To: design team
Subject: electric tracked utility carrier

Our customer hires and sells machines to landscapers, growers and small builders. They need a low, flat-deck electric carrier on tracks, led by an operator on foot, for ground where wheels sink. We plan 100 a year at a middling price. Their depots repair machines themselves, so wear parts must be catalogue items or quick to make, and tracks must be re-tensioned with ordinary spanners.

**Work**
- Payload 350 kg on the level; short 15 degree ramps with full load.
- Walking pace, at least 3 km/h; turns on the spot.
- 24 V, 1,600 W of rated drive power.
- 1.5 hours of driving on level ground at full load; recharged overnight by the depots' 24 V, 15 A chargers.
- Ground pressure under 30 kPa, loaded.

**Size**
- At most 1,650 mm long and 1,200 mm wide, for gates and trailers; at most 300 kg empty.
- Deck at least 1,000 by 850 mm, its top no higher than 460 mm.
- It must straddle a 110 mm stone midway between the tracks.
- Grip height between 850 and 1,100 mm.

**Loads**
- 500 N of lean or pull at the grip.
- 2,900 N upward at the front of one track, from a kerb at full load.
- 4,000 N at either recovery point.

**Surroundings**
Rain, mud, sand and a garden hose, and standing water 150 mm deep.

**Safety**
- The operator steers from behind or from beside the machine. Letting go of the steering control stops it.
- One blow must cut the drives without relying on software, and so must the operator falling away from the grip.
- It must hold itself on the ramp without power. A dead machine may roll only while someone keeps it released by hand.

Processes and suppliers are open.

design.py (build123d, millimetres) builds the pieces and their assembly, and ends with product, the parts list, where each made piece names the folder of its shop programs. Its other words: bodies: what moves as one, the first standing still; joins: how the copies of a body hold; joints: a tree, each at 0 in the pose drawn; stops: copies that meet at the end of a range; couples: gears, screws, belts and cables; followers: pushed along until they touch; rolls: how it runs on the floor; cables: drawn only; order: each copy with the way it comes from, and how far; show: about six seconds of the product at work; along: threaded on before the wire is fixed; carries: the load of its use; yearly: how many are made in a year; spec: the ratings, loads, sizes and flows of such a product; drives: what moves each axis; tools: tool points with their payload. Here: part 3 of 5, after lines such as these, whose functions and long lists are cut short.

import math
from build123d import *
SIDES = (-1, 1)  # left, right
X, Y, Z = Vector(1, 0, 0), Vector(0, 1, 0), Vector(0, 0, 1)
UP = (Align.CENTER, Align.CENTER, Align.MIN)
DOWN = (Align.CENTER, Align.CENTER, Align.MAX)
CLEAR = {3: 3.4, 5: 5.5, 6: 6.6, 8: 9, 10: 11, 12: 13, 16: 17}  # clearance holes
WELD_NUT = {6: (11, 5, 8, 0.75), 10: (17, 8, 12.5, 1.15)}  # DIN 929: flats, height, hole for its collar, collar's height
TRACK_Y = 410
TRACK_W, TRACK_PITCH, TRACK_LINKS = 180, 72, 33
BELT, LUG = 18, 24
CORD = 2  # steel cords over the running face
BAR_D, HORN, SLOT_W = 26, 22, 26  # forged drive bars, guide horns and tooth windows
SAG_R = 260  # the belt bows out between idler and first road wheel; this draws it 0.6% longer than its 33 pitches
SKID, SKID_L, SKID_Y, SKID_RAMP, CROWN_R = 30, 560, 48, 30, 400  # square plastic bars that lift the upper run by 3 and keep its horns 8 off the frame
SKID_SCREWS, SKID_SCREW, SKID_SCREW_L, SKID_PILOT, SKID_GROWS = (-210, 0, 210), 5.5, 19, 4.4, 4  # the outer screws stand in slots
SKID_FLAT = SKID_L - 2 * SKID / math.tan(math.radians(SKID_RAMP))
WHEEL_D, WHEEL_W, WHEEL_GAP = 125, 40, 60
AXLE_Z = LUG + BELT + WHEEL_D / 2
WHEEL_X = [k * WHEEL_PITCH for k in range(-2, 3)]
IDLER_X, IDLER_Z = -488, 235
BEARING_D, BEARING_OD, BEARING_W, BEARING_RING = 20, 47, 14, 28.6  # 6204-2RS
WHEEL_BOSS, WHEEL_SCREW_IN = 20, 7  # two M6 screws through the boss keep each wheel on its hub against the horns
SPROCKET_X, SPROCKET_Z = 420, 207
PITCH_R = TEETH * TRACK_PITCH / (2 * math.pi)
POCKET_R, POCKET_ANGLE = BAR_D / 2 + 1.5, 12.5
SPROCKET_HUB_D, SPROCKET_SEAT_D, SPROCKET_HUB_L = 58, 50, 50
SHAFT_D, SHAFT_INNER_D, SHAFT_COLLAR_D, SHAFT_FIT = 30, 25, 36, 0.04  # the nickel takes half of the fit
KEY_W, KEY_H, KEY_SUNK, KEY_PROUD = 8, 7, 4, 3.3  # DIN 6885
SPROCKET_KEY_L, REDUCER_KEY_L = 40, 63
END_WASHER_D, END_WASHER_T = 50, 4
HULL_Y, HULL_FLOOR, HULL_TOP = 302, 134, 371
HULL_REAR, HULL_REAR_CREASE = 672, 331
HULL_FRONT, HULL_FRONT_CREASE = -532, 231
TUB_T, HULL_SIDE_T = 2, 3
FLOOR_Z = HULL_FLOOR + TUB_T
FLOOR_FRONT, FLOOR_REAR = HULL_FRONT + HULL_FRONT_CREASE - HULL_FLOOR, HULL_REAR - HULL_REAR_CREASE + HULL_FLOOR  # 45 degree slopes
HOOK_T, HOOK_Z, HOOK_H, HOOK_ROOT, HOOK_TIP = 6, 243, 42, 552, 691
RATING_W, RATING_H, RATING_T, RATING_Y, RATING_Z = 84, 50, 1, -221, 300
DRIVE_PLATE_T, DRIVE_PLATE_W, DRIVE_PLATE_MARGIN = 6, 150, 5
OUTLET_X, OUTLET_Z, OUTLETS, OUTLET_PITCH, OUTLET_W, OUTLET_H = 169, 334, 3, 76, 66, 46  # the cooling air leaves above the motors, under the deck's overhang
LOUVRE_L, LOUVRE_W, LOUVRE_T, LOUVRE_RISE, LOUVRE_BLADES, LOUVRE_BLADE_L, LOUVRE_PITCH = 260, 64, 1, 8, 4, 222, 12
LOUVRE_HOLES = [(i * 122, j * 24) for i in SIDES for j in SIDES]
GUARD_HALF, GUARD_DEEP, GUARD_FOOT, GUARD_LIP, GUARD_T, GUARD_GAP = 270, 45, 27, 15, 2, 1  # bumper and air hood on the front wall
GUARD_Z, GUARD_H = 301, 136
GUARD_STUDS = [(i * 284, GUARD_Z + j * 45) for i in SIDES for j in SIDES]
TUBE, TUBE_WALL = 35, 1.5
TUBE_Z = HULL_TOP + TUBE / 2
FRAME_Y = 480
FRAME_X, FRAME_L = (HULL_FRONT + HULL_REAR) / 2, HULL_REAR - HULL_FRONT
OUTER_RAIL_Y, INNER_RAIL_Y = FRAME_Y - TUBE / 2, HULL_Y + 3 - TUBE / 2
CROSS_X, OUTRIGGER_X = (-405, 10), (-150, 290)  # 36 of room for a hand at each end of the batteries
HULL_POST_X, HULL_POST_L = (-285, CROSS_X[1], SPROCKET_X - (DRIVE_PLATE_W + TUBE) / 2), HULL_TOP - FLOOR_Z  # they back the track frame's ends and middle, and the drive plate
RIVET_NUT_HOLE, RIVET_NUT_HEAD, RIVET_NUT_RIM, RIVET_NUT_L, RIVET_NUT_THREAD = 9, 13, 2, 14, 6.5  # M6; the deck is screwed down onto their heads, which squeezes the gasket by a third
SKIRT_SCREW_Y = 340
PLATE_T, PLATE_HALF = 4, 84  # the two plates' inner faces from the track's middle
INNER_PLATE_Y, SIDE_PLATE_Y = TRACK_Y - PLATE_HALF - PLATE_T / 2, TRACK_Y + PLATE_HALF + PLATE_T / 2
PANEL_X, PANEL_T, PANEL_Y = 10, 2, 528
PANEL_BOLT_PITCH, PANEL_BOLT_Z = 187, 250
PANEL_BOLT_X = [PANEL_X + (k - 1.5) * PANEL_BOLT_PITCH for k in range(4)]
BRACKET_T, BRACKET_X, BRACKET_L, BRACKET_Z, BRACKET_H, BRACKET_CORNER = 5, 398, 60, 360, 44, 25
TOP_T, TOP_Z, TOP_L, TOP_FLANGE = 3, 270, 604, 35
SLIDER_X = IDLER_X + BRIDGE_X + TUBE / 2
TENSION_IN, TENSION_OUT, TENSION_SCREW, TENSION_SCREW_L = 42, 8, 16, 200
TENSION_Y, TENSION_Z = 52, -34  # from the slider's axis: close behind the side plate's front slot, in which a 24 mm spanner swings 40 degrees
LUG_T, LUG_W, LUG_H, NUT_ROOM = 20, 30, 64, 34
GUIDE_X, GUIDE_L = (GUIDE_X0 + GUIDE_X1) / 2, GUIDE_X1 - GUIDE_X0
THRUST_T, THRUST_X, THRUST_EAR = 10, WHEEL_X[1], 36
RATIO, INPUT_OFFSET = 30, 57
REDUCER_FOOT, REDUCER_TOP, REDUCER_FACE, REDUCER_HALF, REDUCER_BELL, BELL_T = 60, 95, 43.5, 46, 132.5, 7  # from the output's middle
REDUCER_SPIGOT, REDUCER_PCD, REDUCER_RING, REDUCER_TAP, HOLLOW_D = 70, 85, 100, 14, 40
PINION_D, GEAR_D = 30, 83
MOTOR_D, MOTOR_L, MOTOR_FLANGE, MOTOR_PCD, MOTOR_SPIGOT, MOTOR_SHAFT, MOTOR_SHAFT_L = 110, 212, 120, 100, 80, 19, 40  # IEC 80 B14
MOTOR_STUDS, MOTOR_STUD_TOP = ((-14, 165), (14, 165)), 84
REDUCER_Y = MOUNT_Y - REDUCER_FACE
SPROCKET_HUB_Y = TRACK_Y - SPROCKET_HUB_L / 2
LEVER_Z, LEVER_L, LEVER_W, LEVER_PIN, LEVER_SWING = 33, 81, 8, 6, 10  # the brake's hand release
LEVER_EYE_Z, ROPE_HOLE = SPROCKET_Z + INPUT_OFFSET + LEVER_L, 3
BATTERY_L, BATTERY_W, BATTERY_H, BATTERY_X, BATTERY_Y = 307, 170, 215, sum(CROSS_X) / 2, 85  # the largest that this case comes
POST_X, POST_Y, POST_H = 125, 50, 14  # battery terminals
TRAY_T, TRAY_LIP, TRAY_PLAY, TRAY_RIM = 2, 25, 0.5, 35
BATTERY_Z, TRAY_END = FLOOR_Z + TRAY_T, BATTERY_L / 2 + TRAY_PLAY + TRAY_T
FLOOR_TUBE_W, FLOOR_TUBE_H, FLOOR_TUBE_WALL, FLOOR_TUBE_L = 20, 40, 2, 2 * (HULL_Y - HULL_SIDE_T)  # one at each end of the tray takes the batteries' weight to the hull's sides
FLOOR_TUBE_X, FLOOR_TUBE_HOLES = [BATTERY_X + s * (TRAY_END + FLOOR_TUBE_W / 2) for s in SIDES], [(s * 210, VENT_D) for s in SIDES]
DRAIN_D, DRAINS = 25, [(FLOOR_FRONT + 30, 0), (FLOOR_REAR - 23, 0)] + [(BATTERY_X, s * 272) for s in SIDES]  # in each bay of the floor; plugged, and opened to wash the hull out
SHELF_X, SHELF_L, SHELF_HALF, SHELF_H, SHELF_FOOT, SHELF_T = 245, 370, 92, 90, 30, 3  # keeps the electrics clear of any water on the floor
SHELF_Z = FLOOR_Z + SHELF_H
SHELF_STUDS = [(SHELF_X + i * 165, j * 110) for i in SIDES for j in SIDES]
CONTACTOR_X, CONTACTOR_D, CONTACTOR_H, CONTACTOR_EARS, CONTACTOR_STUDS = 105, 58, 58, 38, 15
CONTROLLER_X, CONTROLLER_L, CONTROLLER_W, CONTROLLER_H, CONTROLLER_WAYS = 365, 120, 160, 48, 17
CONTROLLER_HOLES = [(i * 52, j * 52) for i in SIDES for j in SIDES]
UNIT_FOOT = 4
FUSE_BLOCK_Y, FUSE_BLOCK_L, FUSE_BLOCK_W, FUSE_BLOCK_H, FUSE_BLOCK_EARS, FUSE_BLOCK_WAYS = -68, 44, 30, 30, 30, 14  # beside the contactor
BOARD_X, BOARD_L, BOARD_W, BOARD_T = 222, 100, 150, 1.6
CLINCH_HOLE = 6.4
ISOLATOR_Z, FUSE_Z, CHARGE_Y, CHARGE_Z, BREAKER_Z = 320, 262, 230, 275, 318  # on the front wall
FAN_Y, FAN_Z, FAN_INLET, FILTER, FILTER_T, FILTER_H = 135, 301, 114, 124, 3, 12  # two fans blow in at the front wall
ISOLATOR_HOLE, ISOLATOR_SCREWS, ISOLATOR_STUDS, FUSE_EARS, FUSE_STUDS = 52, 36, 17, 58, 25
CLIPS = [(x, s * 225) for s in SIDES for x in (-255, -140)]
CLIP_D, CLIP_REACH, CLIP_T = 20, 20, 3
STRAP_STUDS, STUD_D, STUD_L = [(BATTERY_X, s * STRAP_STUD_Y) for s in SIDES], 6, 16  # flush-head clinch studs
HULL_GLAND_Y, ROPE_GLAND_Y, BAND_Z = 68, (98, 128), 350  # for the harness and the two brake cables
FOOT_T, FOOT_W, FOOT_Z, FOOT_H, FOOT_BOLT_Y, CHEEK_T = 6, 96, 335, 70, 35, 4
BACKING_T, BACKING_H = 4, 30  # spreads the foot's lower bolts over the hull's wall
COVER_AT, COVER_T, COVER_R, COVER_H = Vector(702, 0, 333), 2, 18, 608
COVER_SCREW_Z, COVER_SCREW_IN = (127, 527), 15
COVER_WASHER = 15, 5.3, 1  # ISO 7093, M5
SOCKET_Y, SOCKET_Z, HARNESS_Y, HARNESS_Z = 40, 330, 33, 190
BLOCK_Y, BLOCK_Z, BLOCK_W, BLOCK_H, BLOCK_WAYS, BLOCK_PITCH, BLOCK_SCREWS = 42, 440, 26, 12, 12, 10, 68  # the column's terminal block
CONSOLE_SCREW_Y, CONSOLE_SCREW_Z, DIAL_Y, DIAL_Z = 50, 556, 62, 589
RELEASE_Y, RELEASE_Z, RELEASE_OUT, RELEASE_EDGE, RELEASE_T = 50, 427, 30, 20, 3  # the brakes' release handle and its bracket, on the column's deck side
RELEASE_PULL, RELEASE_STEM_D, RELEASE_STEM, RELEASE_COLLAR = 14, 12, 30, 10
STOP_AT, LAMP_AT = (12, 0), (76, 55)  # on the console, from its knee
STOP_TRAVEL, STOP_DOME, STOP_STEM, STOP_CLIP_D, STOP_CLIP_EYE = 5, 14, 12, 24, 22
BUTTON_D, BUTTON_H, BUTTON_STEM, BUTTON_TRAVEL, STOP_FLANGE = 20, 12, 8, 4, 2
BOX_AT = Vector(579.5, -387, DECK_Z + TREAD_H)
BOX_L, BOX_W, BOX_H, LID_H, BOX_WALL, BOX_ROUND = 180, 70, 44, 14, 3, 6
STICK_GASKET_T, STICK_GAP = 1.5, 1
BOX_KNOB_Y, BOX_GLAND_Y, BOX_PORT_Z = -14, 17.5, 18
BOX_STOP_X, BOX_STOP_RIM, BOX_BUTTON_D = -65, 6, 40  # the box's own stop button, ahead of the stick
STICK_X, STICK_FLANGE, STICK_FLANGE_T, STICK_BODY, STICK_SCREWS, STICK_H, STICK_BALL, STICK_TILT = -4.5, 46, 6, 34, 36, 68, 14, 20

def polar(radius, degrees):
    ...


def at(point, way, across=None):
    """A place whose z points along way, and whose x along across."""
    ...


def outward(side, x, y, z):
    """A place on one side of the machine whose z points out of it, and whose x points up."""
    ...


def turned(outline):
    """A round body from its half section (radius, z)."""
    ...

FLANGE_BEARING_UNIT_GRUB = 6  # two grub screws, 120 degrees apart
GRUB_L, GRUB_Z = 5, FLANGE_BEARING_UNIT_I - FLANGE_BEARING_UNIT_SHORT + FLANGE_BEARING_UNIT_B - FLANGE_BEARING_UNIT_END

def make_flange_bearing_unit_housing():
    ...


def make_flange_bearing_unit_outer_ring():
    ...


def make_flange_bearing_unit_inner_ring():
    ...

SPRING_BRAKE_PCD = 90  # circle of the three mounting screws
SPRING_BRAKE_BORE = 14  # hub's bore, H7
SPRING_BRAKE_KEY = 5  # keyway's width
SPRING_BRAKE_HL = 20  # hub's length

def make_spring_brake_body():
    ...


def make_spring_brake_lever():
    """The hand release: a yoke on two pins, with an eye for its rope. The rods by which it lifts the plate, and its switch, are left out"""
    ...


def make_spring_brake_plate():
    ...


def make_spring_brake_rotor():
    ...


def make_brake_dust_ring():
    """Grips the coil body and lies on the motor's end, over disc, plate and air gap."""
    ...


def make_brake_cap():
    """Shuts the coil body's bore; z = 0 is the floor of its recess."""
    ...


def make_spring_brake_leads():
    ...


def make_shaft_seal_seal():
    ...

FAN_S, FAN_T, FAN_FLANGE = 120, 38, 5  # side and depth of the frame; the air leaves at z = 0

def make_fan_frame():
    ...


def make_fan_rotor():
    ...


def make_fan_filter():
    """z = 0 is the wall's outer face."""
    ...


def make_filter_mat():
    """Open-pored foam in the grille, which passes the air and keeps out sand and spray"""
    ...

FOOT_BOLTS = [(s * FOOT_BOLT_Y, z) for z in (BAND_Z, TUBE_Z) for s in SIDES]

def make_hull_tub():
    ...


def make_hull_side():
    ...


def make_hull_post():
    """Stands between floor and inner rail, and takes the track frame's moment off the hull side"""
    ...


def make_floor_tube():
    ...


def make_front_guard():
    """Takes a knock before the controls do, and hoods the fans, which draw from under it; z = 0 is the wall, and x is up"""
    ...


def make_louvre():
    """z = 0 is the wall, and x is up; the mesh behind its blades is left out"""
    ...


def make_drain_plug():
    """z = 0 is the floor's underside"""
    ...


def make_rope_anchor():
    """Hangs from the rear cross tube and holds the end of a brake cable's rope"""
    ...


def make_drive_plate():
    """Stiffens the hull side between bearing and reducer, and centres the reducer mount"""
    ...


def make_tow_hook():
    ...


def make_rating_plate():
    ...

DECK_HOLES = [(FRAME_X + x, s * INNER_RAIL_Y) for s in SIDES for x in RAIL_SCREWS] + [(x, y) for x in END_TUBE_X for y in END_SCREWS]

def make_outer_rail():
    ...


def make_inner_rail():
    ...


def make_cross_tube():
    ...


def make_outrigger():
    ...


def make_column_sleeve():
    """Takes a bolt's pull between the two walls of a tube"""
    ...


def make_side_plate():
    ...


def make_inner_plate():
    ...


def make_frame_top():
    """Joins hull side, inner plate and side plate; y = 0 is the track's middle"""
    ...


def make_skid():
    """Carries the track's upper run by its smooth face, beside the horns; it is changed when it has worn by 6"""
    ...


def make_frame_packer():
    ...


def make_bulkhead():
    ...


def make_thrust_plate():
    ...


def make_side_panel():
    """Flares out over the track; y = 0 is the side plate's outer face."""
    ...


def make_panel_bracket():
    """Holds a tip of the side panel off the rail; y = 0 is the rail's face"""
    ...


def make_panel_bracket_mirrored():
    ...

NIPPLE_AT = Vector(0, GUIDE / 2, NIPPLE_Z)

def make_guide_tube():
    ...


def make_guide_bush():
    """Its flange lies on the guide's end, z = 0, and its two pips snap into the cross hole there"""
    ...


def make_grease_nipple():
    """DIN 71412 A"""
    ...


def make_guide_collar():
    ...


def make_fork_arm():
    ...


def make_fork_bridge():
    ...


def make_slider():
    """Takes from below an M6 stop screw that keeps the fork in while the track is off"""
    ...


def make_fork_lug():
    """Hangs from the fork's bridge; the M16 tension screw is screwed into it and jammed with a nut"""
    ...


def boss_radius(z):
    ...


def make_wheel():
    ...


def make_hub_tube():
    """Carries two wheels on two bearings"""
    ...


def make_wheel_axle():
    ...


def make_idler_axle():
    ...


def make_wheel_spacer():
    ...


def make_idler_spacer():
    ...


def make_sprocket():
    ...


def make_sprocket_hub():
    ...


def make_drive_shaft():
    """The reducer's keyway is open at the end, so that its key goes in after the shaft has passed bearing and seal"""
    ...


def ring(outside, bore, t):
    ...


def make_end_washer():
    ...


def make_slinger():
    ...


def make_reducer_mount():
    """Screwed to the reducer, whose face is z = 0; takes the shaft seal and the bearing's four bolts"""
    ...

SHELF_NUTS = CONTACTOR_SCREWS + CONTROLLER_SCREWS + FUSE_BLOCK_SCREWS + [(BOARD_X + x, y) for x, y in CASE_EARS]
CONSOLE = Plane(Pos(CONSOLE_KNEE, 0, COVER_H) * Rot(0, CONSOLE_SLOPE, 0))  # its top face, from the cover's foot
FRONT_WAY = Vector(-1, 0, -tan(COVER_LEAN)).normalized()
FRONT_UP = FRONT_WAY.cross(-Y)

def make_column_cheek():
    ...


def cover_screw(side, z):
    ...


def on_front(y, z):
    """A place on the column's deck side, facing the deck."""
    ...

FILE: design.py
# ---- Rubber track

def track_path():
    """The running face as arcs (centre, radius, first angle, last angle), each joined to the next by their tangent."""
    r = WHEEL_D / 2
    idler, first = Vector(IDLER_X, IDLER_Z), Vector(WHEEL_X[0], AXLE_Z)
    chord = first - idler
    sag = (idler + first) / 2 + Vector(-chord.Y, chord.X).normalized() * math.sqrt((SAG_R - r) ** 2 - chord.length ** 2 / 4)
    crown = [(Vector(PANEL_X - s * SKID_FLAT / 2, TOP_Z + SKID - CROWN_R), CROWN_R) for s in SIDES]
    rounds = [(Vector(SPROCKET_X, SPROCKET_Z), PITCH_R - CORD), *crown, (idler, r), (sag, SAG_R), (first, r), (Vector(WHEEL_X[-1], AXLE_Z), r)]
    leave = []
    for (a, ra), (b, rb) in zip(rounds, rounds[1:] + rounds[:1]):
        lean = math.acos(round((ra - rb) / (b - a).length, 9))
        leave.append(math.degrees(math.atan2(b.Y - a.Y, b.X - a.X) - lean))
    return [(centre, radius, leave[k - 1], leave[k - 1] + (leave[k] - leave[k - 1]) % 360) for k, (centre, radius) in enumerate(rounds)]


def track_loop(offset):
    path = track_path()
    with BuildLine() as loop:
        for (centre, radius, start, end), (after, size, _, _) in zip(path, path[1:] + path[:1]):
            CenterArc(centre, radius + offset, start, end - start)
            a, b = centre + polar(radius + offset, end), after + polar(size + offset, end)
            if (b - a).length > 0.01:
                Line(a, b)
    return loop.edges()


def track_places(phase):
    """A place on the running face for each link, phase of a pitch on from its drive bar: x along the track, z outward."""
    path, runs = track_path(), []
    for (centre, radius, start, end), (after, size, _, _) in zip(path, path[1:] + path[:1]):
        runs.append((math.radians(end - start) * (radius + CORD), centre, centre, radius, start, end))
        onward = after + polar(size - radius, end)
        runs.append(((onward - centre).length, centre, onward, radius, end, end))
    total = sum(run[0] for run in runs)
    first = math.radians((POCKET_ANGLE - path[0][2]) % 360) * PITCH_R
    places = []
    for k in range(TRACK_LINKS):
        s = (first + (k + phase) * total / TRACK_LINKS) % total
        for length, a, b, radius, start, end in runs:
            if s < length:
                angle = start + (end - start) * s / length
                p, n = a + (b - a) * (s / length) + polar(radius, angle), polar(1, angle)
                places.append(at((p.X, 0, p.Y), (n.X, 0, n.Y), (n.Y, 0, -n.X)))
                break
            s -= length
    return places


def track_lug():
    """A tread lug of one half of the track: broad at the edge, swept back toward the middle."""
    edge, inner = TRACK_W / 2, SLOT_W / 2 + 0.5
    with BuildPart() as lug:
        with BuildSketch(Plane.XY.offset(BELT - 7)):
            Polygon((-32, inner), (3, inner), (24, 50), (29, edge + LUG), (-29, edge + LUG), (-23, 50), align=None)
        extrude(amount=LUG + 7, taper=21)
        split(bisect_by=Plane(origin=(0, edge - 0.3, BELT), z_dir=(0, 1, 0.03)), keep=Keep.BOTTOM)
    return lug.solid()


def track_horn():
    inner, outer = SLOT_W / 2 + 0.3, WHEEL_GAP / 2 - 0.7
    with BuildPart() as horn:
        with BuildSketch(Plane.XZ):
            Polygon((-18, 3), (-7, -HORN), (7, -HORN), (18, 3), align=None)
        extrude(amount=-outer)
        with BuildSketch(Plane.YZ):
            Polygon((inner, 3), (inner + 1, -HORN), (outer - 7, -HORN), (outer, 3), align=None)
        extrude(amount=BAR_D, both=True, mode=Mode.INTERSECT)
    return horn.solid()


def make_track():
    lug, horn, bar = track_lug(), track_horn(), Solid.make_cylinder(BAR_D / 2 - 0.1, SLOT_W + 8, Plane.XZ.offset(-SLOT_W / 2 - 4))
    lugs = [shape.moved(place) for shape, phase in ((lug, 0.25), (lug.mirror(Plane.XZ), 0.75)) for place in track_places(phase)]
    lugs = [shape.split(Plane.XY) if shape.bounding_box().min.Z < -0.01 else shape for shape in lugs]  # the floor flattens their corners
    with BuildPart() as track:
        with BuildSketch(Plane.XZ):
            make_face(track_loop(BELT))
            make_face(track_loop(0), mode=Mode.SUBTRACT)
        extrude(amount=TRACK_W / 2, both=True)
        with Locations(track_places(0.5)):  # windows for the sprocket's teeth
            Box(TRACK_PITCH - BAR_D - 4, SLOT_W, 2 * BELT + 2, mode=Mode.SUBTRACT)
        add(lugs + [shape.moved(place) for shape in (horn, horn.mirror(Plane.XZ), bar) for place in track_places(0)])
    return track.part


# ---- Hypoid reducer, size 50: output along y, input along x
# Its helical and its hypoid stage are drawn as one pair without teeth

MOTOR_BOLTS = [polar(MOTOR_PCD / 2, a) for a in range(45, 360, 90)]
REDUCER_BOLTS = [polar(REDUCER_PCD / 2, a) for a in range(0, 360, 90)]
BRAKE_BOLTS = [polar(SPRING_BRAKE_PCD / 2, a) for a in (90, 210, 330)]
INPUT = Plane(origin=(-REDUCER_BELL, 0, INPUT_OFFSET), x_dir=Y, z_dir=-X)  # the motor's flange
PINION_L = REDUCER_BELL + 40


def make_reducer_case():
    with BuildPart() as case:
        with BuildSketch(Plane.XZ):
            with Locations((0, (REDUCER_TOP - REDUCER_FOOT) / 2)):
                RectangleRounded(2 * REDUCER_FOOT, REDUCER_TOP + REDUCER_FOOT, 8)
        extrude(amount=REDUCER_FACE - 1, both=True)
        with Locations(Rot(90, 0, 0)):
            Cylinder(REDUCER_RING / 2, 2 * REDUCER_FACE)
            Cylinder(REDUCER_SPIGOT / 2, 2 * REDUCER_HALF)
        with Locations((30, 0, REDUCER_TOP)):  # vent plug
            Cylinder(5, 10, align=UP)
        with Locations(INPUT):
            Cylinder(30, REDUCER_BELL, align=DOWN)
            Cylinder(MOTOR_FLANGE / 2, BELL_T, align=DOWN)
            Cylinder(MOTOR_SPIGOT / 2 + 0.02, 3.5, align=DOWN, mode=Mode.SUBTRACT)
            Cylinder(PINION_D / 2 + 0.05, PINION_L + 0.1, align=DOWN, mode=Mode.SUBTRACT)
            with Locations(MOTOR_BOLTS):
                Cylinder(CLEAR[6] / 2, BELL_T, align=DOWN, mode=Mode.SUBTRACT)
        with Locations(Rot(90, 0, 0)):
            Cylinder(GEAR_D / 2 + 2, 28.2, mode=Mode.SUBTRACT)
            Cylinder(HOLLOW_D / 2 + 0.05, 2 * REDUCER_HALF, mode=Mode.SUBTRACT)
        for s in SIDES:
            with Locations(outward(s, 0, REDUCER_FACE, 0)):
                Cylinder(END_WASHER_D / 2 + 4, 3, align=UP, mode=Mode.SUBTRACT)
                with Locations(REDUCER_BOLTS):
                    Cylinder(8 / 2, REDUCER_TAP, align=DOWN, mode=Mode.SUBTRACT)
    return case.part

def make_reducer_wheel():
    with BuildPart() as wheel:
        with Locations(Rot(90, 0, 0)):
            Cylinder(HOLLOW_D / 2, 2 * REDUCER_HALF)
            Cylinder(GEAR_D / 2, 28)
            Cylinder(SHAFT_INNER_D / 2, 2 * REDUCER_HALF, mode=Mode.SUBTRACT)
        Box(KEY_W, 2 * REDUCER_HALF, SHAFT_INNER_D / 2 + KEY_PROUD, align=UP, mode=Mode.SUBTRACT)
    return wheel.part


def make_reducer_pinion():
    with BuildPart() as pinion:
        with Locations((0, 0, -4)):
            Cylinder(PINION_D / 2, PINION_L - 4, align=DOWN)
        Cylinder(MOTOR_SHAFT / 2, MOTOR_SHAFT_L + 2, align=DOWN, mode=Mode.SUBTRACT)
        Box(6, MOTOR_SHAFT / 2 + 2.8, MOTOR_SHAFT_L + 2, align=(Align.CENTER, Align.MIN, Align.MAX), mode=Mode.SUBTRACT)
    return pinion.part


# ---- Permanent-magnet motor: flange on z = 0, body toward +z

def make_motor_stator():
    r, flange_r = MOTOR_D / 2, MOTOR_FLANGE / 2
    with BuildPart() as stator:
        add(turned([(10.05, -3), (MOTOR_SPIGOT / 2, -3), (MOTOR_SPIGOT / 2, 0), (flange_r, 0), (flange_r, 14), (r, 20), (r, MOTOR_L - 36), (r + 1, MOTOR_L - 36), (r + 1, MOTOR_L - 2), (r - 1, MOTOR_L),
                    (10.05, MOTOR_L), (10.05, MOTOR_L - 16), (38.5, MOTOR_L - 16), (38.5, 16), (10.05, 16)]))
        with Locations((0, 8 - r, MOTOR_STUDS[0][1])):  # terminal block and its two M6 studs
            Box(56, 22, 34, align=(Align.CENTER, Align.MAX, Align.CENTER))
        with Locations([at((x, -MOTOR_STUD_TOP, z), Y) for x, z in MOTOR_STUDS]):
            Cylinder(3, 20, align=UP)
        with Locations(at((0, 0, MOTOR_L - 19), X)):  # brush caps
            Cylinder(10, MOTOR_D + 8)
        with Locations((0, 0, MOTOR_L - 16)):
            Cylinder(38.5, 20, align=DOWN, mode=Mode.SUBTRACT)
        Cylinder(10.05, MOTOR_L, align=UP, mode=Mode.SUBTRACT)
        with Locations(MOTOR_BOLTS):
            Cylinder(6 / 2, 12, align=UP, mode=Mode.SUBTRACT)
        with Locations([p + Z * MOTOR_L for p in BRAKE_BOLTS]):
            Cylinder(5 / 2, 15, align=DOWN, mode=Mode.SUBTRACT)
    return stator.part


def make_motor_rotor():
    front, tail, end = MOTOR_SHAFT / 2, SPRING_BRAKE_BORE / 2, MOTOR_L + SPRING_BRAKE_HL + 2
    with BuildPart() as rotor:
        add(turned([(0, -MOTOR_SHAFT_L), (front - 1, -MOTOR_SHAFT_L), (front, 1 - MOTOR_SHAFT_L), (front, -4), (10, -4), (10, 16.1), (14, 16.1), (14, 26), (30, 26), (38, 44), (38, 150), (30, 168), (20, 168), (20, MOTOR_L - 16.1),
                    (10, MOTOR_L - 16.1), (10, MOTOR_L), (tail, MOTOR_L), (tail, end - 1), (tail - 1, end), (0, end)]))
        for width, length, reach, z in ((6, 32, front + 2.5, -MOTOR_SHAFT_L / 2 - 1), (SPRING_BRAKE_KEY, 16, tail + 2, MOTOR_L + SPRING_BRAKE_HL / 2)):  # its two keys
            with BuildSketch(Plane.XZ):
                with Locations((0, z)):
                    SlotOverall(length, width, rotation=90)
            extrude(amount=-reach)
    return rotor.part


# ---- Power electrics

def stud(d, length):
    """A terminal stud with its nut."""
    with BuildPart() as terminal:
        Cylinder(d / 2, length, align=UP)
        with BuildSketch():
            RegularPolygon(0.8 * d, 6, major_radius=False)
        extrude(amount=0.6 * length)
    return terminal.part


def make_battery():
    with BuildPart() as battery:
        with BuildSketch():
            RectangleRounded(BATTERY_L, BATTERY_W, 8)
        extrude(amount=BATTERY_H)
        fillet(battery.edges().group_by(Axis.Z)[0], 3)
        with BuildSketch(Plane.XY.offset(BATTERY_H - 25)):  # the lid's seam
            RectangleRounded(BATTERY_L + 2, BATTERY_W + 2, 8)
            RectangleRounded(BATTERY_L - 2, BATTERY_W - 2, 7, mode=Mode.SUBTRACT)
        extrude(amount=-2, mode=Mode.SUBTRACT)
        with Locations([(s * BATTERY_L / 2, 0, BATTERY_H - 35) for s in SIDES]):  # finger holds
            Box(24, 80, 36, mode=Mode.SUBTRACT)
        with Locations([(s * POST_X, POST_Y, BATTERY_H) for s in SIDES]):
            Cylinder(10, 3, align=UP)
            add(stud(8, POST_H))
    return battery.part


CONTROLLER_POWER = [(18 - CONTROLLER_L / 2 + 8, (k - 2.5) * CONTROLLER_WAYS) for k in range(6)]  # left motor, B+, B-, right motor
CONTROLLER_SIGNAL, CONTROLLER_DECK, CAPACITOR_X = (CONTROLLER_L / 2 - 20, 0), UNIT_FOOT + 1.6, 8


def make_controller_sink():
    wall = CONTROLLER_W / 2 - 20
    with BuildPart() as sink:
        Box(CONTROLLER_L, 2 * wall, UNIT_FOOT, align=UP)
        for s in SIDES:
            with Locations((0, s * (wall + 2), 0)):
                Box(CONTROLLER_L, 4, CONTROLLER_H, align=UP)
            with Locations((0, s * (wall + 10), 0)):
                with GridLocations(10.5, 0, 12, 1):
                    Box(3, 20, CONTROLLER_H, align=UP)
        with Locations(CONTROLLER_HOLES):
            Hole(CLEAR[5] / 2)
    return sink.part


def make_controller_board():
    with BuildPart() as board:
        with Locations((0, 0, UNIT_FOOT)):
            Box(CONTROLLER_L - 32, CONTROLLER_W - 42, CONTROLLER_DECK - UNIT_FOOT, align=UP)
        with Locations((*CONTROLLER_SIGNAL, CONTROLLER_DECK)):  # signal plug
            Box(8, 32, 12, align=UP)
    return board.part


def make_controller_strip():
    with BuildPart() as strip:
        with Locations((CONTROLLER_POWER[0][0], 0, CONTROLLER_DECK)):
            Box(18, 6 * CONTROLLER_WAYS + 2, 14, align=UP)
            with GridLocations(0, CONTROLLER_WAYS, 1, 7):
                Box(18, 2, 22, align=UP)
        with Locations([(x, y, CONTROLLER_DECK + 14) for x, y in CONTROLLER_POWER]):
            add(stud(6, 8))
    return strip.part


def make_controller_cover():
    """Seals the board in; only the power studs and the sealed signal plug stand out of it."""
    length, width, low, hump, wall = CONTROLLER_L - 28, CONTROLLER_W - 40, 12, 32, 1
    with BuildPart() as cover:
        for inset, mode in ((0, Mode.ADD), (wall, Mode.SUBTRACT)):
            with Locations((0, 0, UNIT_FOOT)):
                Box(length - 2 * inset, width - 2 * inset, low - inset, align=UP, mode=mode)
            with Locations((CAPACITOR_X, 0, UNIT_FOOT)):
                Box(hump - 2 * inset, width - 2 * inset, CONTROLLER_H - 2 * UNIT_FOOT - inset, align=UP, mode=mode)
        for part in (make_controller_strip(), make_controller_board()):
            add(part, mode=Mode.SUBTRACT)
    return cover.part


def make_controller_capacitor():
    with BuildPart() as can:
        Cylinder(12.5, 32, align=UP)
        fillet(can.edges().group_by(Axis.Z)[-1], 1.5)
    return can.part


def make_contactor():
    with BuildPart() as contactor:
        with BuildSketch():
            SlotCenterToCenter(2 * CONTACTOR_EARS, 18, rotation=90)
            with GridLocations(0, 2 * CONTACTOR_EARS, 1, 2):
                Circle(CLEAR[5] / 2, mode=Mode.SUBTRACT)
        extrude(amount=UNIT_FOOT)
        Cylinder(CONTACTOR_D / 2, CONTACTOR_H, align=UP)
        fillet(contactor.edges().group_by(Axis.Z)[-1], 3)
        with Locations((0, 0, CONTACTOR_H)):
            Box(3, CONTACTOR_D - 12, 12, align=UP)
            with GridLocations(2 * CONTACTOR_STUDS, 0, 2, 1):
                add(stud(8, POST_H))
    return contactor.part


def make_fuse_holder():
    with BuildPart() as holder:
        with BuildSketch():
            SlotCenterToCenter(2 * FUSE_EARS, 22)
            with GridLocations(2 * FUSE_EARS, 0, 2, 1):
                Circle(CLEAR[6] / 2, mode=Mode.SUBTRACT)
        extrude(amount=UNIT_FOOT)
        with BuildSketch():
            RectangleRounded(2 * FUSE_STUDS + 30, 34, 4)
        extrude(amount=16)
        with Locations((0, 0, 16)):
            Box(2 * FUSE_STUDS, 16, 1, align=UP)  # the fuse link
            Box(28, 19, 10, align=UP)
            with GridLocations(2 * FUSE_STUDS, 0, 2, 1):
                add(stud(8, POST_H))
    return holder.part


FUSE_BLOCK_TERMINALS = [[Vector(k * FUSE_BLOCK_WAYS, s * FUSE_BLOCK_W / 3, FUSE_BLOCK_H) for k in (-1, 0, 1)] for s in (1, -1)]


def make_fuse_block():
    with BuildPart() as block:
        with BuildSketch():
            SlotCenterToCenter(2 * FUSE_BLOCK_EARS, 16)
            with GridLocations(2 * FUSE_BLOCK_EARS, 0, 2, 1):
                Circle(CLEAR[5] / 2, mode=Mode.SUBTRACT)
        extrude(amount=UNIT_FOOT)
        with BuildSketch():
            RectangleRounded(FUSE_BLOCK_L, FUSE_BLOCK_W, 3)
        extrude(amount=FUSE_BLOCK_H - 3)
        with Locations(FUSE_BLOCK_TERMINALS[0] + FUSE_BLOCK_TERMINALS[1]):
            Cylinder(3.5, 3, align=DOWN)
        with Locations((0, 0, FUSE_BLOCK_H)):
            with GridLocations(FUSE_BLOCK_WAYS, 0, 3, 1):  # the blade fuses
                Box(4, 11, 8)
    return block.part


def make_isolator():
    """z = 0 is the wall's inner face."""
    with BuildPart() as isolator:
        with BuildSketch():
            RectangleRounded(2 * ISOLATOR_SCREWS + 16, 64, 10)
            with GridLocations(2 * ISOLATOR_SCREWS, 0, 2, 1):
                Circle(5 / 2, mode=Mode.SUBTRACT)
        extrude(amount=-12)
        Cylinder(30, 40, align=DOWN)
        Cylinder(ISOLATOR_HOLE / 2 - 0.5, 8, align=UP)
        Cylinder(6.05, 8, align=UP, mode=Mode.SUBTRACT)
        with Locations([at((s * ISOLATOR_STUDS, 0, -40), -Z) for s in SIDES]):
            add(stud(8, POST_H))
    return isolator.part


def bar_knob(d, h, stem_d, stem):
    """A round knob with a finger bar, on z = 0."""
    with BuildPart() as knob:
        Cylinder(d / 2, 0.55 * h, align=UP)
        fillet(knob.edges().group_by(Axis.Z)[-1], d / 12)
        with BuildSketch():
            SlotOverall(0.92 * d, d / 4)
        extrude(amount=h)
        fillet(knob.edges().group_by(Axis.Z)[-1], d / 20)
        Cylinder(stem_d / 2, stem, align=DOWN)
    return knob.part


def make_isolator_knob():
    return bar_knob(46, 28, 12, 8)


BLOCK_TERMINALS = [[Vector(s * BLOCK_W / 4, (k - (BLOCK_WAYS - 1) / 2) * BLOCK_PITCH, BLOCK_H) for k in range(BLOCK_WAYS)] for s in SIDES]


def make_terminal_block():
    with BuildPart() as block:
        with BuildSketch():
            RectangleRounded(BLOCK_W, 2 * BLOCK_SCREWS + 14, 3)
            with GridLocations(0, 2 * BLOCK_SCREWS, 1, 2):
                Circle(5 / 2, mode=Mode.SUBTRACT)
        extrude(amount=BLOCK_H)
        with Locations((0, 0, BLOCK_H)):
            with GridLocations(0, BLOCK_PITCH, 1, BLOCK_WAYS + 1):  # barriers
                Box(BLOCK_W, 1.5, 6, align=UP)
        with Locations(BLOCK_TERMINALS[0] + BLOCK_TERMINALS[1]):
            Cylinder(3.5, 3, align=UP)
    return block.part


def make_cable_clip():
    with BuildPart() as clip:
        with BuildSketch(Plane.YZ):
            with Locations((-CLIP_REACH, CLIP_D / 2 + 1.5)):
                Circle(CLIP_D / 2 + 1.5)
            with Locations((-CLIP_REACH, 0)):
                Rectangle(CLIP_REACH + 8, CLIP_T, align=Align.MIN)
            with Locations((-CLIP_REACH, CLIP_D / 2 + 1.5)):
                Circle(CLIP_D / 2, mode=Mode.SUBTRACT)
        extrude(amount=7, both=True)
        Cylinder(CLEAR[6] / 2, CLIP_T, align=UP, mode=Mode.SUBTRACT)
    return clip.part


# ---- Controls for a 22.3 hole: the panel's face is z = 0

BARREL, BARREL_THREAD, BARREL_L, POT_L = 22, 14, 36, 22


def panel_unit(head, socket=(0, 0), length=BARREL_L):
    """Threaded barrel and terminal block under a head (radius, z); socket: diameter and depth of the moving part's seat."""
    r = BARREL / 2
    with BuildPart() as unit:
        add(turned([(0, -length), (r - 1, -length), (r - 1, -BARREL_THREAD - 1), (r, -BARREL_THREAD), (r, 0), *head, (0, head[-1][1])]))
        with Locations([(s * 6, 0, -length) for s in SIDES]):
            Box(8, 9, 5, align=UP, mode=Mode.SUBTRACT)
        if socket[0]:
            with Locations((0, 0, head[-1][1])):
                Cylinder(socket[0] / 2 + 0.05, socket[1], align=DOWN, mode=Mode.SUBTRACT)
    return unit.part


def make_panel_nut():
    with BuildPart() as nut:
        add(ring(29, BARREL, 5))
        with PolarLocations(15, 12):
            Cylinder(1.5, 5, align=UP, mode=Mode.SUBTRACT)
    return nut.part


def make_stop_switch():
    with BuildPart() as switch:
        add(panel_unit([(24, 0), (24, STOP_DOME - 8), (16, STOP_DOME)], (STOP_STEM, STOP_TRAVEL + 6)))
        fillet([e for e in switch.edges().filter_by(GeomType.CIRCLE) if e.center().Z > 1 and e.radius > 15], 5)
    return switch.part


def make_stop_sleeve():
    """Carries the button; its flange lies on the clip."""
    with BuildPart() as sleeve:
        with Locations((0, 0, STOP_TRAVEL)):
            Cylinder(STOP_STEM / 2, STOP_TRAVEL + 6, align=DOWN)
            Cylinder(STOP_STEM / 2 + 2, STOP_FLANGE, align=UP)
        Hole(BUTTON_STEM / 2 + 0.05)
    return sleeve.part


def make_stop_button():
    """Stands clear of the sleeve's flange by its own travel."""
    with BuildPart() as button:
        with Locations((0, 0, STOP_TRAVEL + STOP_FLANGE + BUTTON_TRAVEL)):
            Cylinder(BUTTON_D / 2, BUTTON_H, align=UP)
            Cylinder(BUTTON_STEM / 2, BUTTON_H, align=DOWN)
        fillet(button.edges().group_by(Axis.Z)[-1], 5)
    return button.part


def make_stop_clip():
    """The lanyard's fork, which holds the sleeve up against its spring."""
    with BuildPart() as clip:
        with BuildSketch():
            Circle(STOP_CLIP_D / 2)
            with Locations((STOP_CLIP_EYE / 2, 0)):
                SlotCenterToCenter(STOP_CLIP_EYE, STOP_STEM)
            with Locations((-STOP_CLIP_D / 2, 0)):
                SlotCenterToCenter(STOP_CLIP_D, STOP_STEM + 0.2, mode=Mode.SUBTRACT)
            with Locations((STOP_CLIP_EYE, 0)):
                Circle(3, mode=Mode.SUBTRACT)
        extrude(amount=STOP_TRAVEL)
    return clip.part


def make_release_guide():
    """The sheaths of both brake cables seat in its foot"""
    bore = RELEASE_STEM_D / 2 + 0.05
    return turned([(bore, -BARREL_L), (9, -BARREL_L), (9, -BARREL_THREAD - 1), (BARREL / 2, -BARREL_THREAD), (BARREL / 2, 0), (14.5, 0), (14.5, RELEASE_COLLAR - 3), (10, RELEASE_COLLAR), (bore, RELEASE_COLLAR)])


def make_release_handle():
    with BuildPart() as handle:
        with Locations(at((0, 0, 26), Y)):
            Cylinder(8, 56)
        fillet(handle.edges().filter_by(GeomType.CIRCLE), 4)
        Cylinder(7, 26, align=UP)
        Cylinder(RELEASE_STEM_D / 2, RELEASE_STEM, align=DOWN)
    return handle.part


def make_lamp():
    return panel_unit([(14.5, 0), (14.5, 3)])


def make_lamp_lens():
    with BuildPart() as lens:
        Cylinder(12.5, 12, align=UP)
        fillet(lens.edges().group_by(Axis.Z)[-1], 9)
    return lens.part


def make_battery_gauge():
    with BuildPart() as gauge:
        add(panel_unit([(17, 0), (17, 21), (16, 22)]))
        with Locations((0, 0, 22)):
            Cylinder(14, 6, align=DOWN, mode=Mode.SUBTRACT)  # sun hood
    return gauge.part


def make_key_switch():
    return panel_unit([(14.5, 0), (14.5, 6), (13, 8)], (16, 8))


def make_key():
    with BuildPart() as key:
        Cylinder(8, 8, align=DOWN)
        Box(8, 2, 10, align=UP)
        with BuildSketch(Plane.XZ):
            with Locations((0, 17)):
                RectangleRounded(22, 18, 6)
                Circle(2.5, mode=Mode.SUBTRACT)
        extrude(amount=1, both=True)
    return key.part


def make_speed_pot():
    return panel_unit([(14.5, 0), (14.5, 5), (13.5, 6)], (6, 8), POT_L)


def make_speed_knob():
    return bar_knob(27, 18, 6, 8)


def make_box_stop():
    return panel_unit([(14.5, 0), (14.5, BOX_STOP_RIM)], (BUTTON_STEM, 2 * BUTTON_TRAVEL + 1))


def make_box_button():
    """Stands clear of the switch's rim by its own travel."""
    with BuildPart() as button:
        Cylinder(BOX_BUTTON_D / 2, BUTTON_H, align=UP)
        fillet(button.edges().group_by(Axis.Z)[-1], 5)
        Cylinder(BUTTON_STEM / 2, 2 * BUTTON_TRAVEL, align=DOWN)
    return button.part


def make_charge_socket():
    return panel_unit([(17, 0), (17, 4), (15, 4), (15, 16), (13, 18)])  # with its cap on


def make_charge_breaker():
    return panel_unit([(14.5, 0), (14.5, 4), (8, 6), (8, 14), (6, 16)])  # its reset button under a boot


def make_joystick_socket():
    """M12 A, 12 pins, on an M16 thread"""
    with BuildPart() as socket:
        add(hexagon(19, 4))
        Cylinder(8, 12, align=DOWN)
        with Locations((0, 0, 4)):
            Cylinder(6, 9, align=DOWN, mode=Mode.SUBTRACT)
    return socket.part


def make_joystick_plug():
    """Angled, with the cable leaving along +y"""
    with BuildPart() as plug:
        Cylinder(6, 8, align=DOWN)
        Cylinder(7.5, 24, align=UP)
        fillet(plug.edges().group_by(Axis.Z)[-1], 4)
        with Locations(at((0, 0, 16), Y)):
            Cylinder(6, 24, align=UP)
    return plug.part


def make_joystick():
    with BuildPart() as base:
        with BuildSketch():
            RectangleRounded(STICK_FLANGE, STICK_FLANGE, 5)
        extrude(amount=STICK_FLANGE_T)
        fillet(base.edges().group_by(Axis.Z)[-1], 1.5)
        Cylinder(STICK_BODY / 2, 32, align=DOWN)
        with Locations((0, 0, STICK_FLANGE_T - 2)):
            Sphere(STICK_BALL + 0.05, mode=Mode.SUBTRACT)
        with GridLocations(STICK_SCREWS, STICK_SCREWS, 2, 2):
            Cylinder(3 / 2, STICK_FLANGE_T - 1.5, align=UP, mode=Mode.SUBTRACT)
    return base.part


def make_joystick_lever():
    """Lever and rubber boot, about their pivot."""
    top = STICK_H - STICK_FLANGE_T + 2
    with BuildPart() as lever:
        with BuildSketch(Plane.XZ):
            with BuildLine():
                neck = polar(STICK_BALL, 40)
                ThreePointArc((0, -STICK_BALL), (STICK_BALL, 0), neck)
                here = neck
                for radius, z, root in ((20, 12.5, (14, 16)), (18, 19.5, (11, 23)), (14, 26.5, (6.5, 31))):  # the boot's three folds
                    Line(here, (radius - 2, z - 2))
                    ThreePointArc((radius - 2, z - 2), (radius, z), (radius - 2, z + 2))
                    here = Line((radius - 2, z + 2), root) @ 1
                Line(here, (7.5, top - 5))
                RadiusArc((7.5, top - 5), (2.5, top), -5)
                Polyline((2.5, top), (0, top), (0, -STICK_BALL))
            make_face()
        revolve(axis=Axis.Z)
    return lever.part


# ---- Bearings, keys and fasteners

FLATS = {5: 8, 6: 10, 8: 13, 10: 16, 12: 18, 16: 24}
HEX_HEAD = {6: 4, 8: 5.3, 10: 6.4, 12: 7.5}
LOCKNUT = {6: (5.2, 7), 8: (6.8, 9.2), 12: (10.8, 14.4)}
TENSION_NUT_H = 14.8
WASHER = {6: (6.4, 12, 1.6), 8: (8.4, 16, 1.6), 10: (10.5, 20, 2), 12: (13, 24, 2.5), 16: (17, 30, 3)}
LOCK_WASHER = 10.2, 18.1, 2.2  # DIN 127 B, M10
SOCKET_HEAD = {5: (8.5, 4), 6: (10, 5), 8: (13, 6)}
BUTTON_HEAD = {5: (9.5, 2.75, 3), 6: (10.5, 3.3, 4)}
PAN_HEAD = {2.9: (5.5, 2.4), 3: (5.5, 2.4), 4.8: (9.1, 4), 5.5: (10.5, 4.6)}


def make_bearing_inner():
    return ring(BEARING_RING, BEARING_D, BEARING_W)


def make_bearing_outer():
    with BuildPart() as outer:
        add(ring(BEARING_OD, BEARING_RING + 0.1, BEARING_W))
        chamfer(outer.edges().filter_by(GeomType.CIRCLE).sort_by(SortBy.RADIUS)[-2:], 0.3)
    return outer.part


def parallel_key(length):
    with BuildPart() as key:
        with BuildSketch():
            SlotOverall(length, KEY_W)
        extrude(amount=KEY_H)
        chamfer(key.edges().group_by(Axis.Z)[0] + key.edges().group_by(Axis.Z)[-1], 0.3)
    return key.part


def hexagon(flats, h, bore=0):
    r, corner = flats / 2, flats / math.sqrt(3) + 0.01
    bevel = (corner - r) * 0.8
    with BuildPart() as prism:
        with BuildSketch():
            RegularPolygon(r, 6, major_radius=False)
        extrude(amount=h)
        add(turned([(bore / 2, 0), (r - 0.05, 0), (corner, bevel), (corner, h - bevel), (r - 0.05, h), (bore / 2, h)]), mode=Mode.INTERSECT)
    return prism.part


def shank(d, length):
    tip = min(0.6, 0.12 * d)
    return turned([(0, -length), (d / 2 - tip, -length), (d / 2, tip - length), (d / 2, 0), (0, 0)])


def hex_bolt(d, length):
    with BuildPart() as bolt:
        add(hexagon(FLATS[d], HEX_HEAD[d]))
        add(shank(d, length))
    return bolt.part


def cap_screw(d, length):
    head, key = SOCKET_HEAD[d]
    with BuildPart() as screw:
        Cylinder(head / 2, d, align=UP)
        chamfer(screw.edges().group_by(Axis.Z)[-1], 0.09 * d)
        with BuildSketch(Plane.XY.offset(d)):
            RegularPolygon(key / 2, 6, major_radius=False)
        extrude(amount=-0.55 * d, mode=Mode.SUBTRACT)
        add(shank(d, length))
    return screw.part


def button_screw(d, length):
    head, h, key = BUTTON_HEAD[d]
    with BuildPart() as screw:
        with BuildSketch(Plane.XZ):
            with BuildLine():
                Polyline((0.2 * head, h), (0, h), (0, 0), (head / 2, 0), (head / 2, 0.15 * h))
                RadiusArc((head / 2, 0.15 * h), (0.2 * head, h), -0.55 * head)
            make_face()
        revolve(axis=Axis.Z)
        with BuildSketch(Plane.XY.offset(h)):
            RegularPolygon(key / 2, 6, major_radius=False)
        extrude(amount=-0.6 * h, mode=Mode.SUBTRACT)
        add(shank(d, length))
    return screw.part


def pan_screw(d, length):
    head, h = PAN_HEAD[d]
    with BuildPart() as screw:
        Cylinder(head / 2, h, align=UP)
        fillet(screw.edges().group_by(Axis.Z)[-1], h / 2)
        with Locations((0, 0, h)):
            for turn in (0, 90):
                Box(d, 0.2 * d, 0.6 * h, rotation=(0, 0, turn), align=DOWN, mode=Mode.SUBTRACT)
        add(shank(d, length))
    return screw.part


def locknut(d):
    body, h = LOCKNUT[d]
    with BuildPart() as nut:
        add(hexagon(FLATS[d], body, d))
        add(turned([(d / 2, body), (0.47 * FLATS[d], body), (0.4 * FLATS[d], h), (d / 2, h)]))
    return nut.part


def washer(d):
    bore, outside, t = WASHER[d]
    return ring(outside, bore, t)


def make_lock_washer():
    bore, outside, t = LOCK_WASHER
    with BuildPart() as split_ring:
        add(ring(outside, bore, t))
        Box(outside, 1, t, align=(Align.MIN, Align.CENTER, Align.MIN), mode=Mode.SUBTRACT)
    return split_ring.part


def make_clinch_nut():
    return turned([(2.5, -0.9), (CLINCH_HOLE / 2, -0.9), (CLINCH_HOLE / 2, 0), (4.35, 0), (4.35, 2), (2.5, 2)])


def make_rivet_nut():
    """z = 0 is the tube's face; the fold behind its wall is left out"""
    r, neck = RIVET_NUT_HOLE / 2, RIVET_NUT_THREAD - RIVET_NUT_L
    return turned([(3, -RIVET_NUT_L), (r - 0.4, -RIVET_NUT_L), (r, 0.4 - RIVET_NUT_L), (r, 0), (RIVET_NUT_HEAD / 2, 0), (RIVET_NUT_HEAD / 2, RIVET_NUT_RIM), (3.6, RIVET_NUT_RIM), (3.6, neck), (3, neck)])


def weld_nut(d):
    """Its collar centres it in the sheet's hole; z = 0 is the sheet, into which its three projections have sunk."""
    flats, h, hole, collar = WELD_NUT[d]
    with BuildPart() as nut:
        add(hexagon(flats, h, d))
        with Locations((0, 0, -collar)):
            add(ring(hole - 0.1, d, collar))
    return nut.part


def make_clinch_stud():
    return turned([(0, 0), (STUD_D / 2, 0), (STUD_D / 2, STUD_L - 0.6), (STUD_D / 2 - 0.6, STUD_L), (0, STUD_L)])


def make_grub_screw():
    with BuildPart() as screw:
        add(shank(FLANGE_BEARING_UNIT_GRUB, GRUB_L))
        with BuildSketch():
            RegularPolygon(1.5, 6, major_radius=False)
        extrude(amount=-2, mode=Mode.SUBTRACT)
    return screw.part


def make_gland():
    with BuildPart() as gland:
        add(hexagon(19, 3.5))
        add(turned([(0, -8), (8, -8), (8, 1), (7.6, 1), (7.6, 5.5), (10.6, 5.5), (10.6, 19), (10, 20), (7.6, 25), (0, 25)]))
        Cylinder(4, 60, mode=Mode.SUBTRACT)
    return gland.part


# ---- Where the copies stand: left before right, front before rear

def half_turn(side):
    """Turns a piece of the right side into its twin on the left."""
    return Rot(0, 0, 90 - 90 * side)


def both(x, y, z):
    return [Pos(x, s * y, z) * half_turn(s) for s in SIDES]


def on_drive(y):
    return [outward(s, SPROCKET_X, y, SPROCKET_Z) for s in SIDES]


def each(places, spots):
    return [place * (spot if isinstance(spot, Location) else Pos(spot)) for place in places for spot in spots]


def ends(places, reach):
    """Both ends of each axle, facing away from its middle."""
    return each(places, [Rot(90 - 90 * t, 0, 0) * Pos(0, 0, reach) for t in SIDES])


def raised(places, z):
    return each(places, [Pos(0, 0, z)])


def behind(places, z):
    """The far side of what is z thick under each place."""
    return each(places, [Pos(0, 0, -z) * Rot(180, 0, 0)])


ACROSS = Rot(0, 0, 90)
ROAD_AXLES = [at((x, s * TRACK_Y, AXLE_Z), Y, Z) for s in SIDES for x in WHEEL_X]
IDLER_AXLES = [at((IDLER_X, s * TRACK_Y, IDLER_Z), Y, Z) for s in SIDES]
AXLES = ROAD_AXLES + IDLER_AXLES
PANEL_FACE = SIDE_PLATE_Y + PLATE_T / 2
PANEL_BOLTS = [outward(s, x, PANEL_FACE + PANEL_T, PANEL_BOLT_Z) for s in SIDES for x in PANEL_BOLT_X]
BRACKETS = [[Pos(PANEL_X + end * s * BRACKET_X, s * FRAME_Y, BRACKET_Z) * half_turn(s) for s in SIDES] for end in (1, -1)]
TENSIONERS = [at((THRUST_X + THRUST_T / 2, s * (TRACK_Y + TENSION_Y), IDLER_Z + TENSION_Z), X, Z) for s in SIDES]  # on the thrust plate's rear face
FORK_LUGS = raised(TENSIONERS, SLIDER_X + LUG_T - THRUST_X - THRUST_T / 2)
NUT_RUN = (TENSIONERS[0].position - FORK_LUGS[0].position).X - THRUST_T - WASHER[TENSION_SCREW][2] - 2 * TENSION_NUT_H  # free thread between tension nut and jam nut
GUIDES = both(GUIDE_X, TRACK_Y, IDLER_Z)
BUSHES = [at((GUIDE_X + end * GUIDE_L / 2, s * TRACK_Y, IDLER_Z), X * end, Z) for s in SIDES for end in SIDES]
NIPPLE_NUTS = each(GUIDES, [at(NIPPLE_AT, Y, Z)])
SKIDS = [Pos(PANEL_X, s * TRACK_Y + t * SKID_Y, TOP_Z + SKID / 2) for s in SIDES for t in SIDES]
WHEEL_SCREWS = each(ends(AXLES, WHEEL_GAP / 2), [at((t * boss_radius(-WHEEL_SCREW_IN / 2), 0, -WHEEL_SCREW_IN), X * t) for t in SIDES])
FLANGE_BEARINGS = [at((SPROCKET_X, s * HULL_Y, SPROCKET_Z), Y * s, Z * -s) for s in SIDES]
REDUCERS = [Pos(SPROCKET_X, s * REDUCER_Y, SPROCKET_Z) for s in SIDES]
MOTORS = each(REDUCERS, [INPUT.location])
BRAKES = raised(MOTORS, MOTOR_L)
LEVERS = raised(BRAKES, LEVER_Z)
SHAFT_ENDS = [end for s, outer in zip(SIDES, on_drive(SPROCKET_HUB_Y + SPROCKET_HUB_L)) for end in (outward(-s, SPROCKET_X, REDUCER_HALF - REDUCER_Y, SPROCKET_Z), outer)]
BATTERIES = [Pos(BATTERY_X, s * BATTERY_Y, BATTERY_Z) * half_turn(-s) for s in SIDES]
WALL_X = HULL_FRONT + TUB_T
ISOLATOR, FUSE = at((WALL_X, 0, ISOLATOR_Z), -X, Y), at((WALL_X, 0, FUSE_Z), X, Y)
CHARGER, BREAKER = [at((HULL_FRONT, CHARGE_Y, z), -X, Y) for z in (CHARGE_Z, BREAKER_Z)]
GUARD = at((HULL_FRONT, 0, GUARD_Z), -X, Z)
LOUVRES = [outward(s, OUTLET_X, HULL_Y, OUTLET_Z) for s in SIDES]
ANCHORS = [Pos(CROSS_X[1], s * REDUCER_Y, LEVER_EYE_Z) for s in SIDES]
FANS = [at((WALL_X + FAN_T, s * FAN_Y, FAN_Z), -X, -Y) for s in SIDES]
FUSE_BLOCK = Pos(CONTACTOR_X, FUSE_BLOCK_Y, SHELF_Z)
CLIP_STUDS = [Pos(x, y, FLOOR_Z) * half_turn(-y / abs(y)) for x, y in CLIPS]
STUDS = (  # each with the thickness under its washer
    [(Pos(x, y, FLOOR_Z), SHELF_T) for x, y in SHELF_STUDS] + [(Pos(x, y, FLOOR_Z), TRAY_T) for x, y in STRAP_STUDS]
    + [(place, CLIP_T) for place in CLIP_STUDS] + [(FUSE * Pos(s * FUSE_EARS, 0, 0), UNIT_FOOT) for s in SIDES] + [(GUARD * Pos(z - GUARD_Z, y, 0), GUARD_T) for y, z in GUARD_STUDS])
UNIT_SCREWS = [Pos(x, y, SHELF_Z) for x, y in SHELF_NUTS]
CONTROLLER, CASE = Pos(CONTROLLER_X, 0, SHELF_Z), Pos(BOARD_X, 0, SHELF_Z)
HULL_GLAND, *ROPE_GLANDS = [at((HULL_REAR, y, BAND_Z), X, Y) for y in (HULL_GLAND_Y, *ROPE_GLAND_Y)]
FOOT_SCREWS = [at((HULL_REAR + FOOT_T, y, z), X, Y) for y, z in FOOT_BOLTS]
COLUMN_NUTS = behind(FOOT_SCREWS[:2], FOOT_T + TUB_T + BACKING_T) + behind(FOOT_SCREWS[2:], FOOT_T + TUBE)
DECK_NUTS = [Pos(x, y, HULL_TOP + TUBE) for x, y in DECK_HOLES] + [at((HULL_REAR, s * SKIRT_SCREW_Y, TUBE_Z), X, Y) for s in SIDES]
COVER = Pos(COVER_AT)
COVER_SIDES = [COVER * cover_screw(s, z) for s in SIDES for z in COVER_SCREW_Z]
CONSOLE_SCREWS = [COVER * on_front(s * CONSOLE_SCREW_Y, CONSOLE_SCREW_Z) for s in SIDES]
RELEASE = COVER * at(on_front(RELEASE_Y, RELEASE_Z).position + FRONT_WAY * RELEASE_OUT, FRONT_UP, FRONT_WAY)
STOP, LAMP = each([COVER * CONSOLE.location], [STOP_AT, LAMP_AT])
GAUGE, KEY = raised([COVER * on_front(s * DIAL_Y, DIAL_Z) for s in SIDES], -COVER_T)
SOCKET, COLUMN_GLAND = COVER * on_front(SOCKET_Y, SOCKET_Z), COVER * on_front(HARNESS_Y, HARNESS_Z)
BLOCK = behind([COVER * on_front(BLOCK_Y, BLOCK_Z)], COVER_T)[0]
LID = Pos(BOX_AT + Z * (BOX_H + LID_H))
STICK = LID * Pos(STICK_X, 0, STICK_GAP)
PIVOT = STICK * Pos(0, 0, STICK_FLANGE_T - 2)
BOX_STOP = LID * Pos(BOX_STOP_X, 0, 0)
POT, BOX_GLAND = [at(BOX_AT + (BOX_L / 2, y, BOX_PORT_Z), X, Y) for y in (BOX_KNOB_Y, BOX_GLAND_Y)]

if __name__ == "__main__":
    hull_side, hull_post, drive_plate, tow_hook = make_hull_side(), make_hull_post(), make_drive_plate(), make_tow_hook()

    outer_rail, inner_rail, cross_tube, outrigger = make_outer_rail(), make_inner_rail(), make_cross_tube(), make_outrigger()
    side_plate, inner_plate, frame_top, frame_packer = make_side_plate(), make_inner_plate(), make_frame_top(), make_frame_packer()
    bulkhead, thrust_plate, guide_tube, guide_collar = make_bulkhead(), make_thrust_plate(), make_guide_tube(), make_guide_collar()
    side_panel, bracket, bracket_mirrored = make_side_panel(), make_panel_bracket(), make_panel_bracket_mirrored()
    fork_arm, fork_bridge, slider, fork_lug, skid = make_fork_arm(), make_fork_bridge(), make_slider(), make_fork_lug(), make_skid()
    wheel, hub_tube, wheel_axle, idler_axle = make_wheel(), make_hub_tube(), make_wheel_axle(), make_idler_axle()
    wheel_spacer, idler_spacer, bearing_inner, bearing_outer = make_wheel_spacer(), make_idler_spacer(), make_bearing_inner(), make_bearing_outer()
    track, sprocket, sprocket_hub, drive_shaft = make_track(), make_sprocket(), make_sprocket_hub(), make_drive_shaft()
    end_washer, slinger, reducer_mount, seal = make_end_washer(), make_slinger(), make_reducer_mount(), make_shaft_seal_seal()
    housing, insert_outer, insert_inner = make_flange_bearing_unit_housing(), make_flange_bearing_unit_outer_ring(), make_flange_bearing_unit_inner_ring()
    reducer_case, reducer_wheel, reducer_pinion = make_reducer_case(), make_reducer_wheel(), make_reducer_pinion()
    stator, rotor = make_motor_stator(), make_motor_rotor()
    brake_body, brake_plate, brake_disc, brake_leads = make_spring_brake_body(), make_spring_brake_plate(), make_spring_brake_rotor(), make_spring_brake_leads()
    brake_lever, dust_ring, brake_cap, rope_anchor = make_spring_brake_lever(), make_brake_dust_ring(), make_brake_cap(), make_rope_anchor()
    floor_tube, drain_plug, louvre, guide_bush, grease_nipple = make_floor_tube(), make_drain_plug(), make_louvre(), make_guide_bush(), make_grease_nipple()
    fan_frame, fan_rotor, fan_filter, filter_mat = make_fan_frame(), make_fan_rotor(), make_fan_filter(), make_filter_mat()
    battery, capacitor, clip, cheek = make_battery(), make_controller_capacitor(), make_cable_clip(), make_column_cheek()
    clinch_stud, clinch_nut, gland, panel_nut = make_clinch_stud(), make_clinch_nut(), make_gland(), make_panel_nut()
    sprocket_key, reducer_key = parallel_key(SPROCKET_KEY_L), parallel_key(REDUCER_KEY_L)
    weld_nuts, gland_nut, rivet_nut, cover_washer = {d: weld_nut(d) for d in WELD_NUT}, hexagon(22, 5, 16), make_rivet_nut(), ring(*COVER_WASHER)
    tension_screw, tension_nut = shank(TENSION_SCREW, TENSION_SCREW_L), hexagon(FLATS[TENSION_SCREW], TENSION_NUT_H, TENSION_SCREW)
    washers, locknuts = {d: washer(d) for d in WASHER}, {d: locknut(d) for d in LOCKNUT}
    bolts = {size: hex_bolt(*size) for size in ((6, 16), (10, 20), (10, 25), (10, 40), (12, 25))}
    caps = {size: cap_screw(*size) for size in ((5, 10), (5, 55), (6, 6), (8, 25), (8, 55))}
    buttons = {size: button_screw(*size) for size in ((5, 10), (5, 12), (6, 10), (6, 20))}
    pans = {size: pan_screw(*size) for size in ((2.9, 13), (3, 6), (3, 8), (3, 10), (4.8, 13), (SKID_SCREW, SKID_SCREW_L))}
    column_sleeve, lock_washer, grub_screw = make_column_sleeve(), make_lock_washer(), make_grub_screw()

    assembly = Compound(children=[
        Pos(0, 0, 0) * make_hull_tub(),  # Hull tub-1
        *[Pos(0, s * (HULL_Y - HULL_SIDE_T / 2), 0) * hull_side for s in SIDES],  # Hull side
        *[Pos(0, s * (HULL_Y - HULL_SIDE_T - DRIVE_PLATE_T / 2), 0) * drive_plate for s in SIDES],  # Drive plate
        *[Pos(x, s * (HULL_Y - HULL_SIDE_T - TUBE / 2), FLOOR_Z + HULL_POST_L / 2) * Rot(0, 90, 0) * hull_post for s in SIDES for x in HULL_POST_X],  # Hull post
        *[Pos(x, 0, FLOOR_Z + FLOOR_TUBE_H / 2) * ACROSS * floor_tube for x in FLOOR_TUBE_X],  # Floor tube
        *[Pos(0, s * (HULL_Y + HOOK_T / 2), 0) * tow_hook for s in SIDES],  # Tow hook
        at((FLOOR_REAR + RATING_Z - HULL_FLOOR, RATING_Y, RATING_Z), X - Z, Y) * make_rating_plate(),  # Rating plate-1
        *[at((x, y, HULL_FLOOR), -Z) * drain_plug for x, y in DRAINS],  # Drain plug
        *[place * louvre for place in LOUVRES],  # Louvre
        *[place * buttons[5, 10] for place in each(LOUVRES, [(up, along, LOUVRE_T) for along, up in LOUVRE_HOLES])],  # Louvre screw
        GUARD * make_front_guard(),  # Front guard-1
        *[place * outer_rail for place in both(FRAME_X, OUTER_RAIL_Y, TUBE_Z)],  # Outer rail
        *[place * inner_rail for place in both(FRAME_X, INNER_RAIL_Y, TUBE_Z)],  # Inner rail
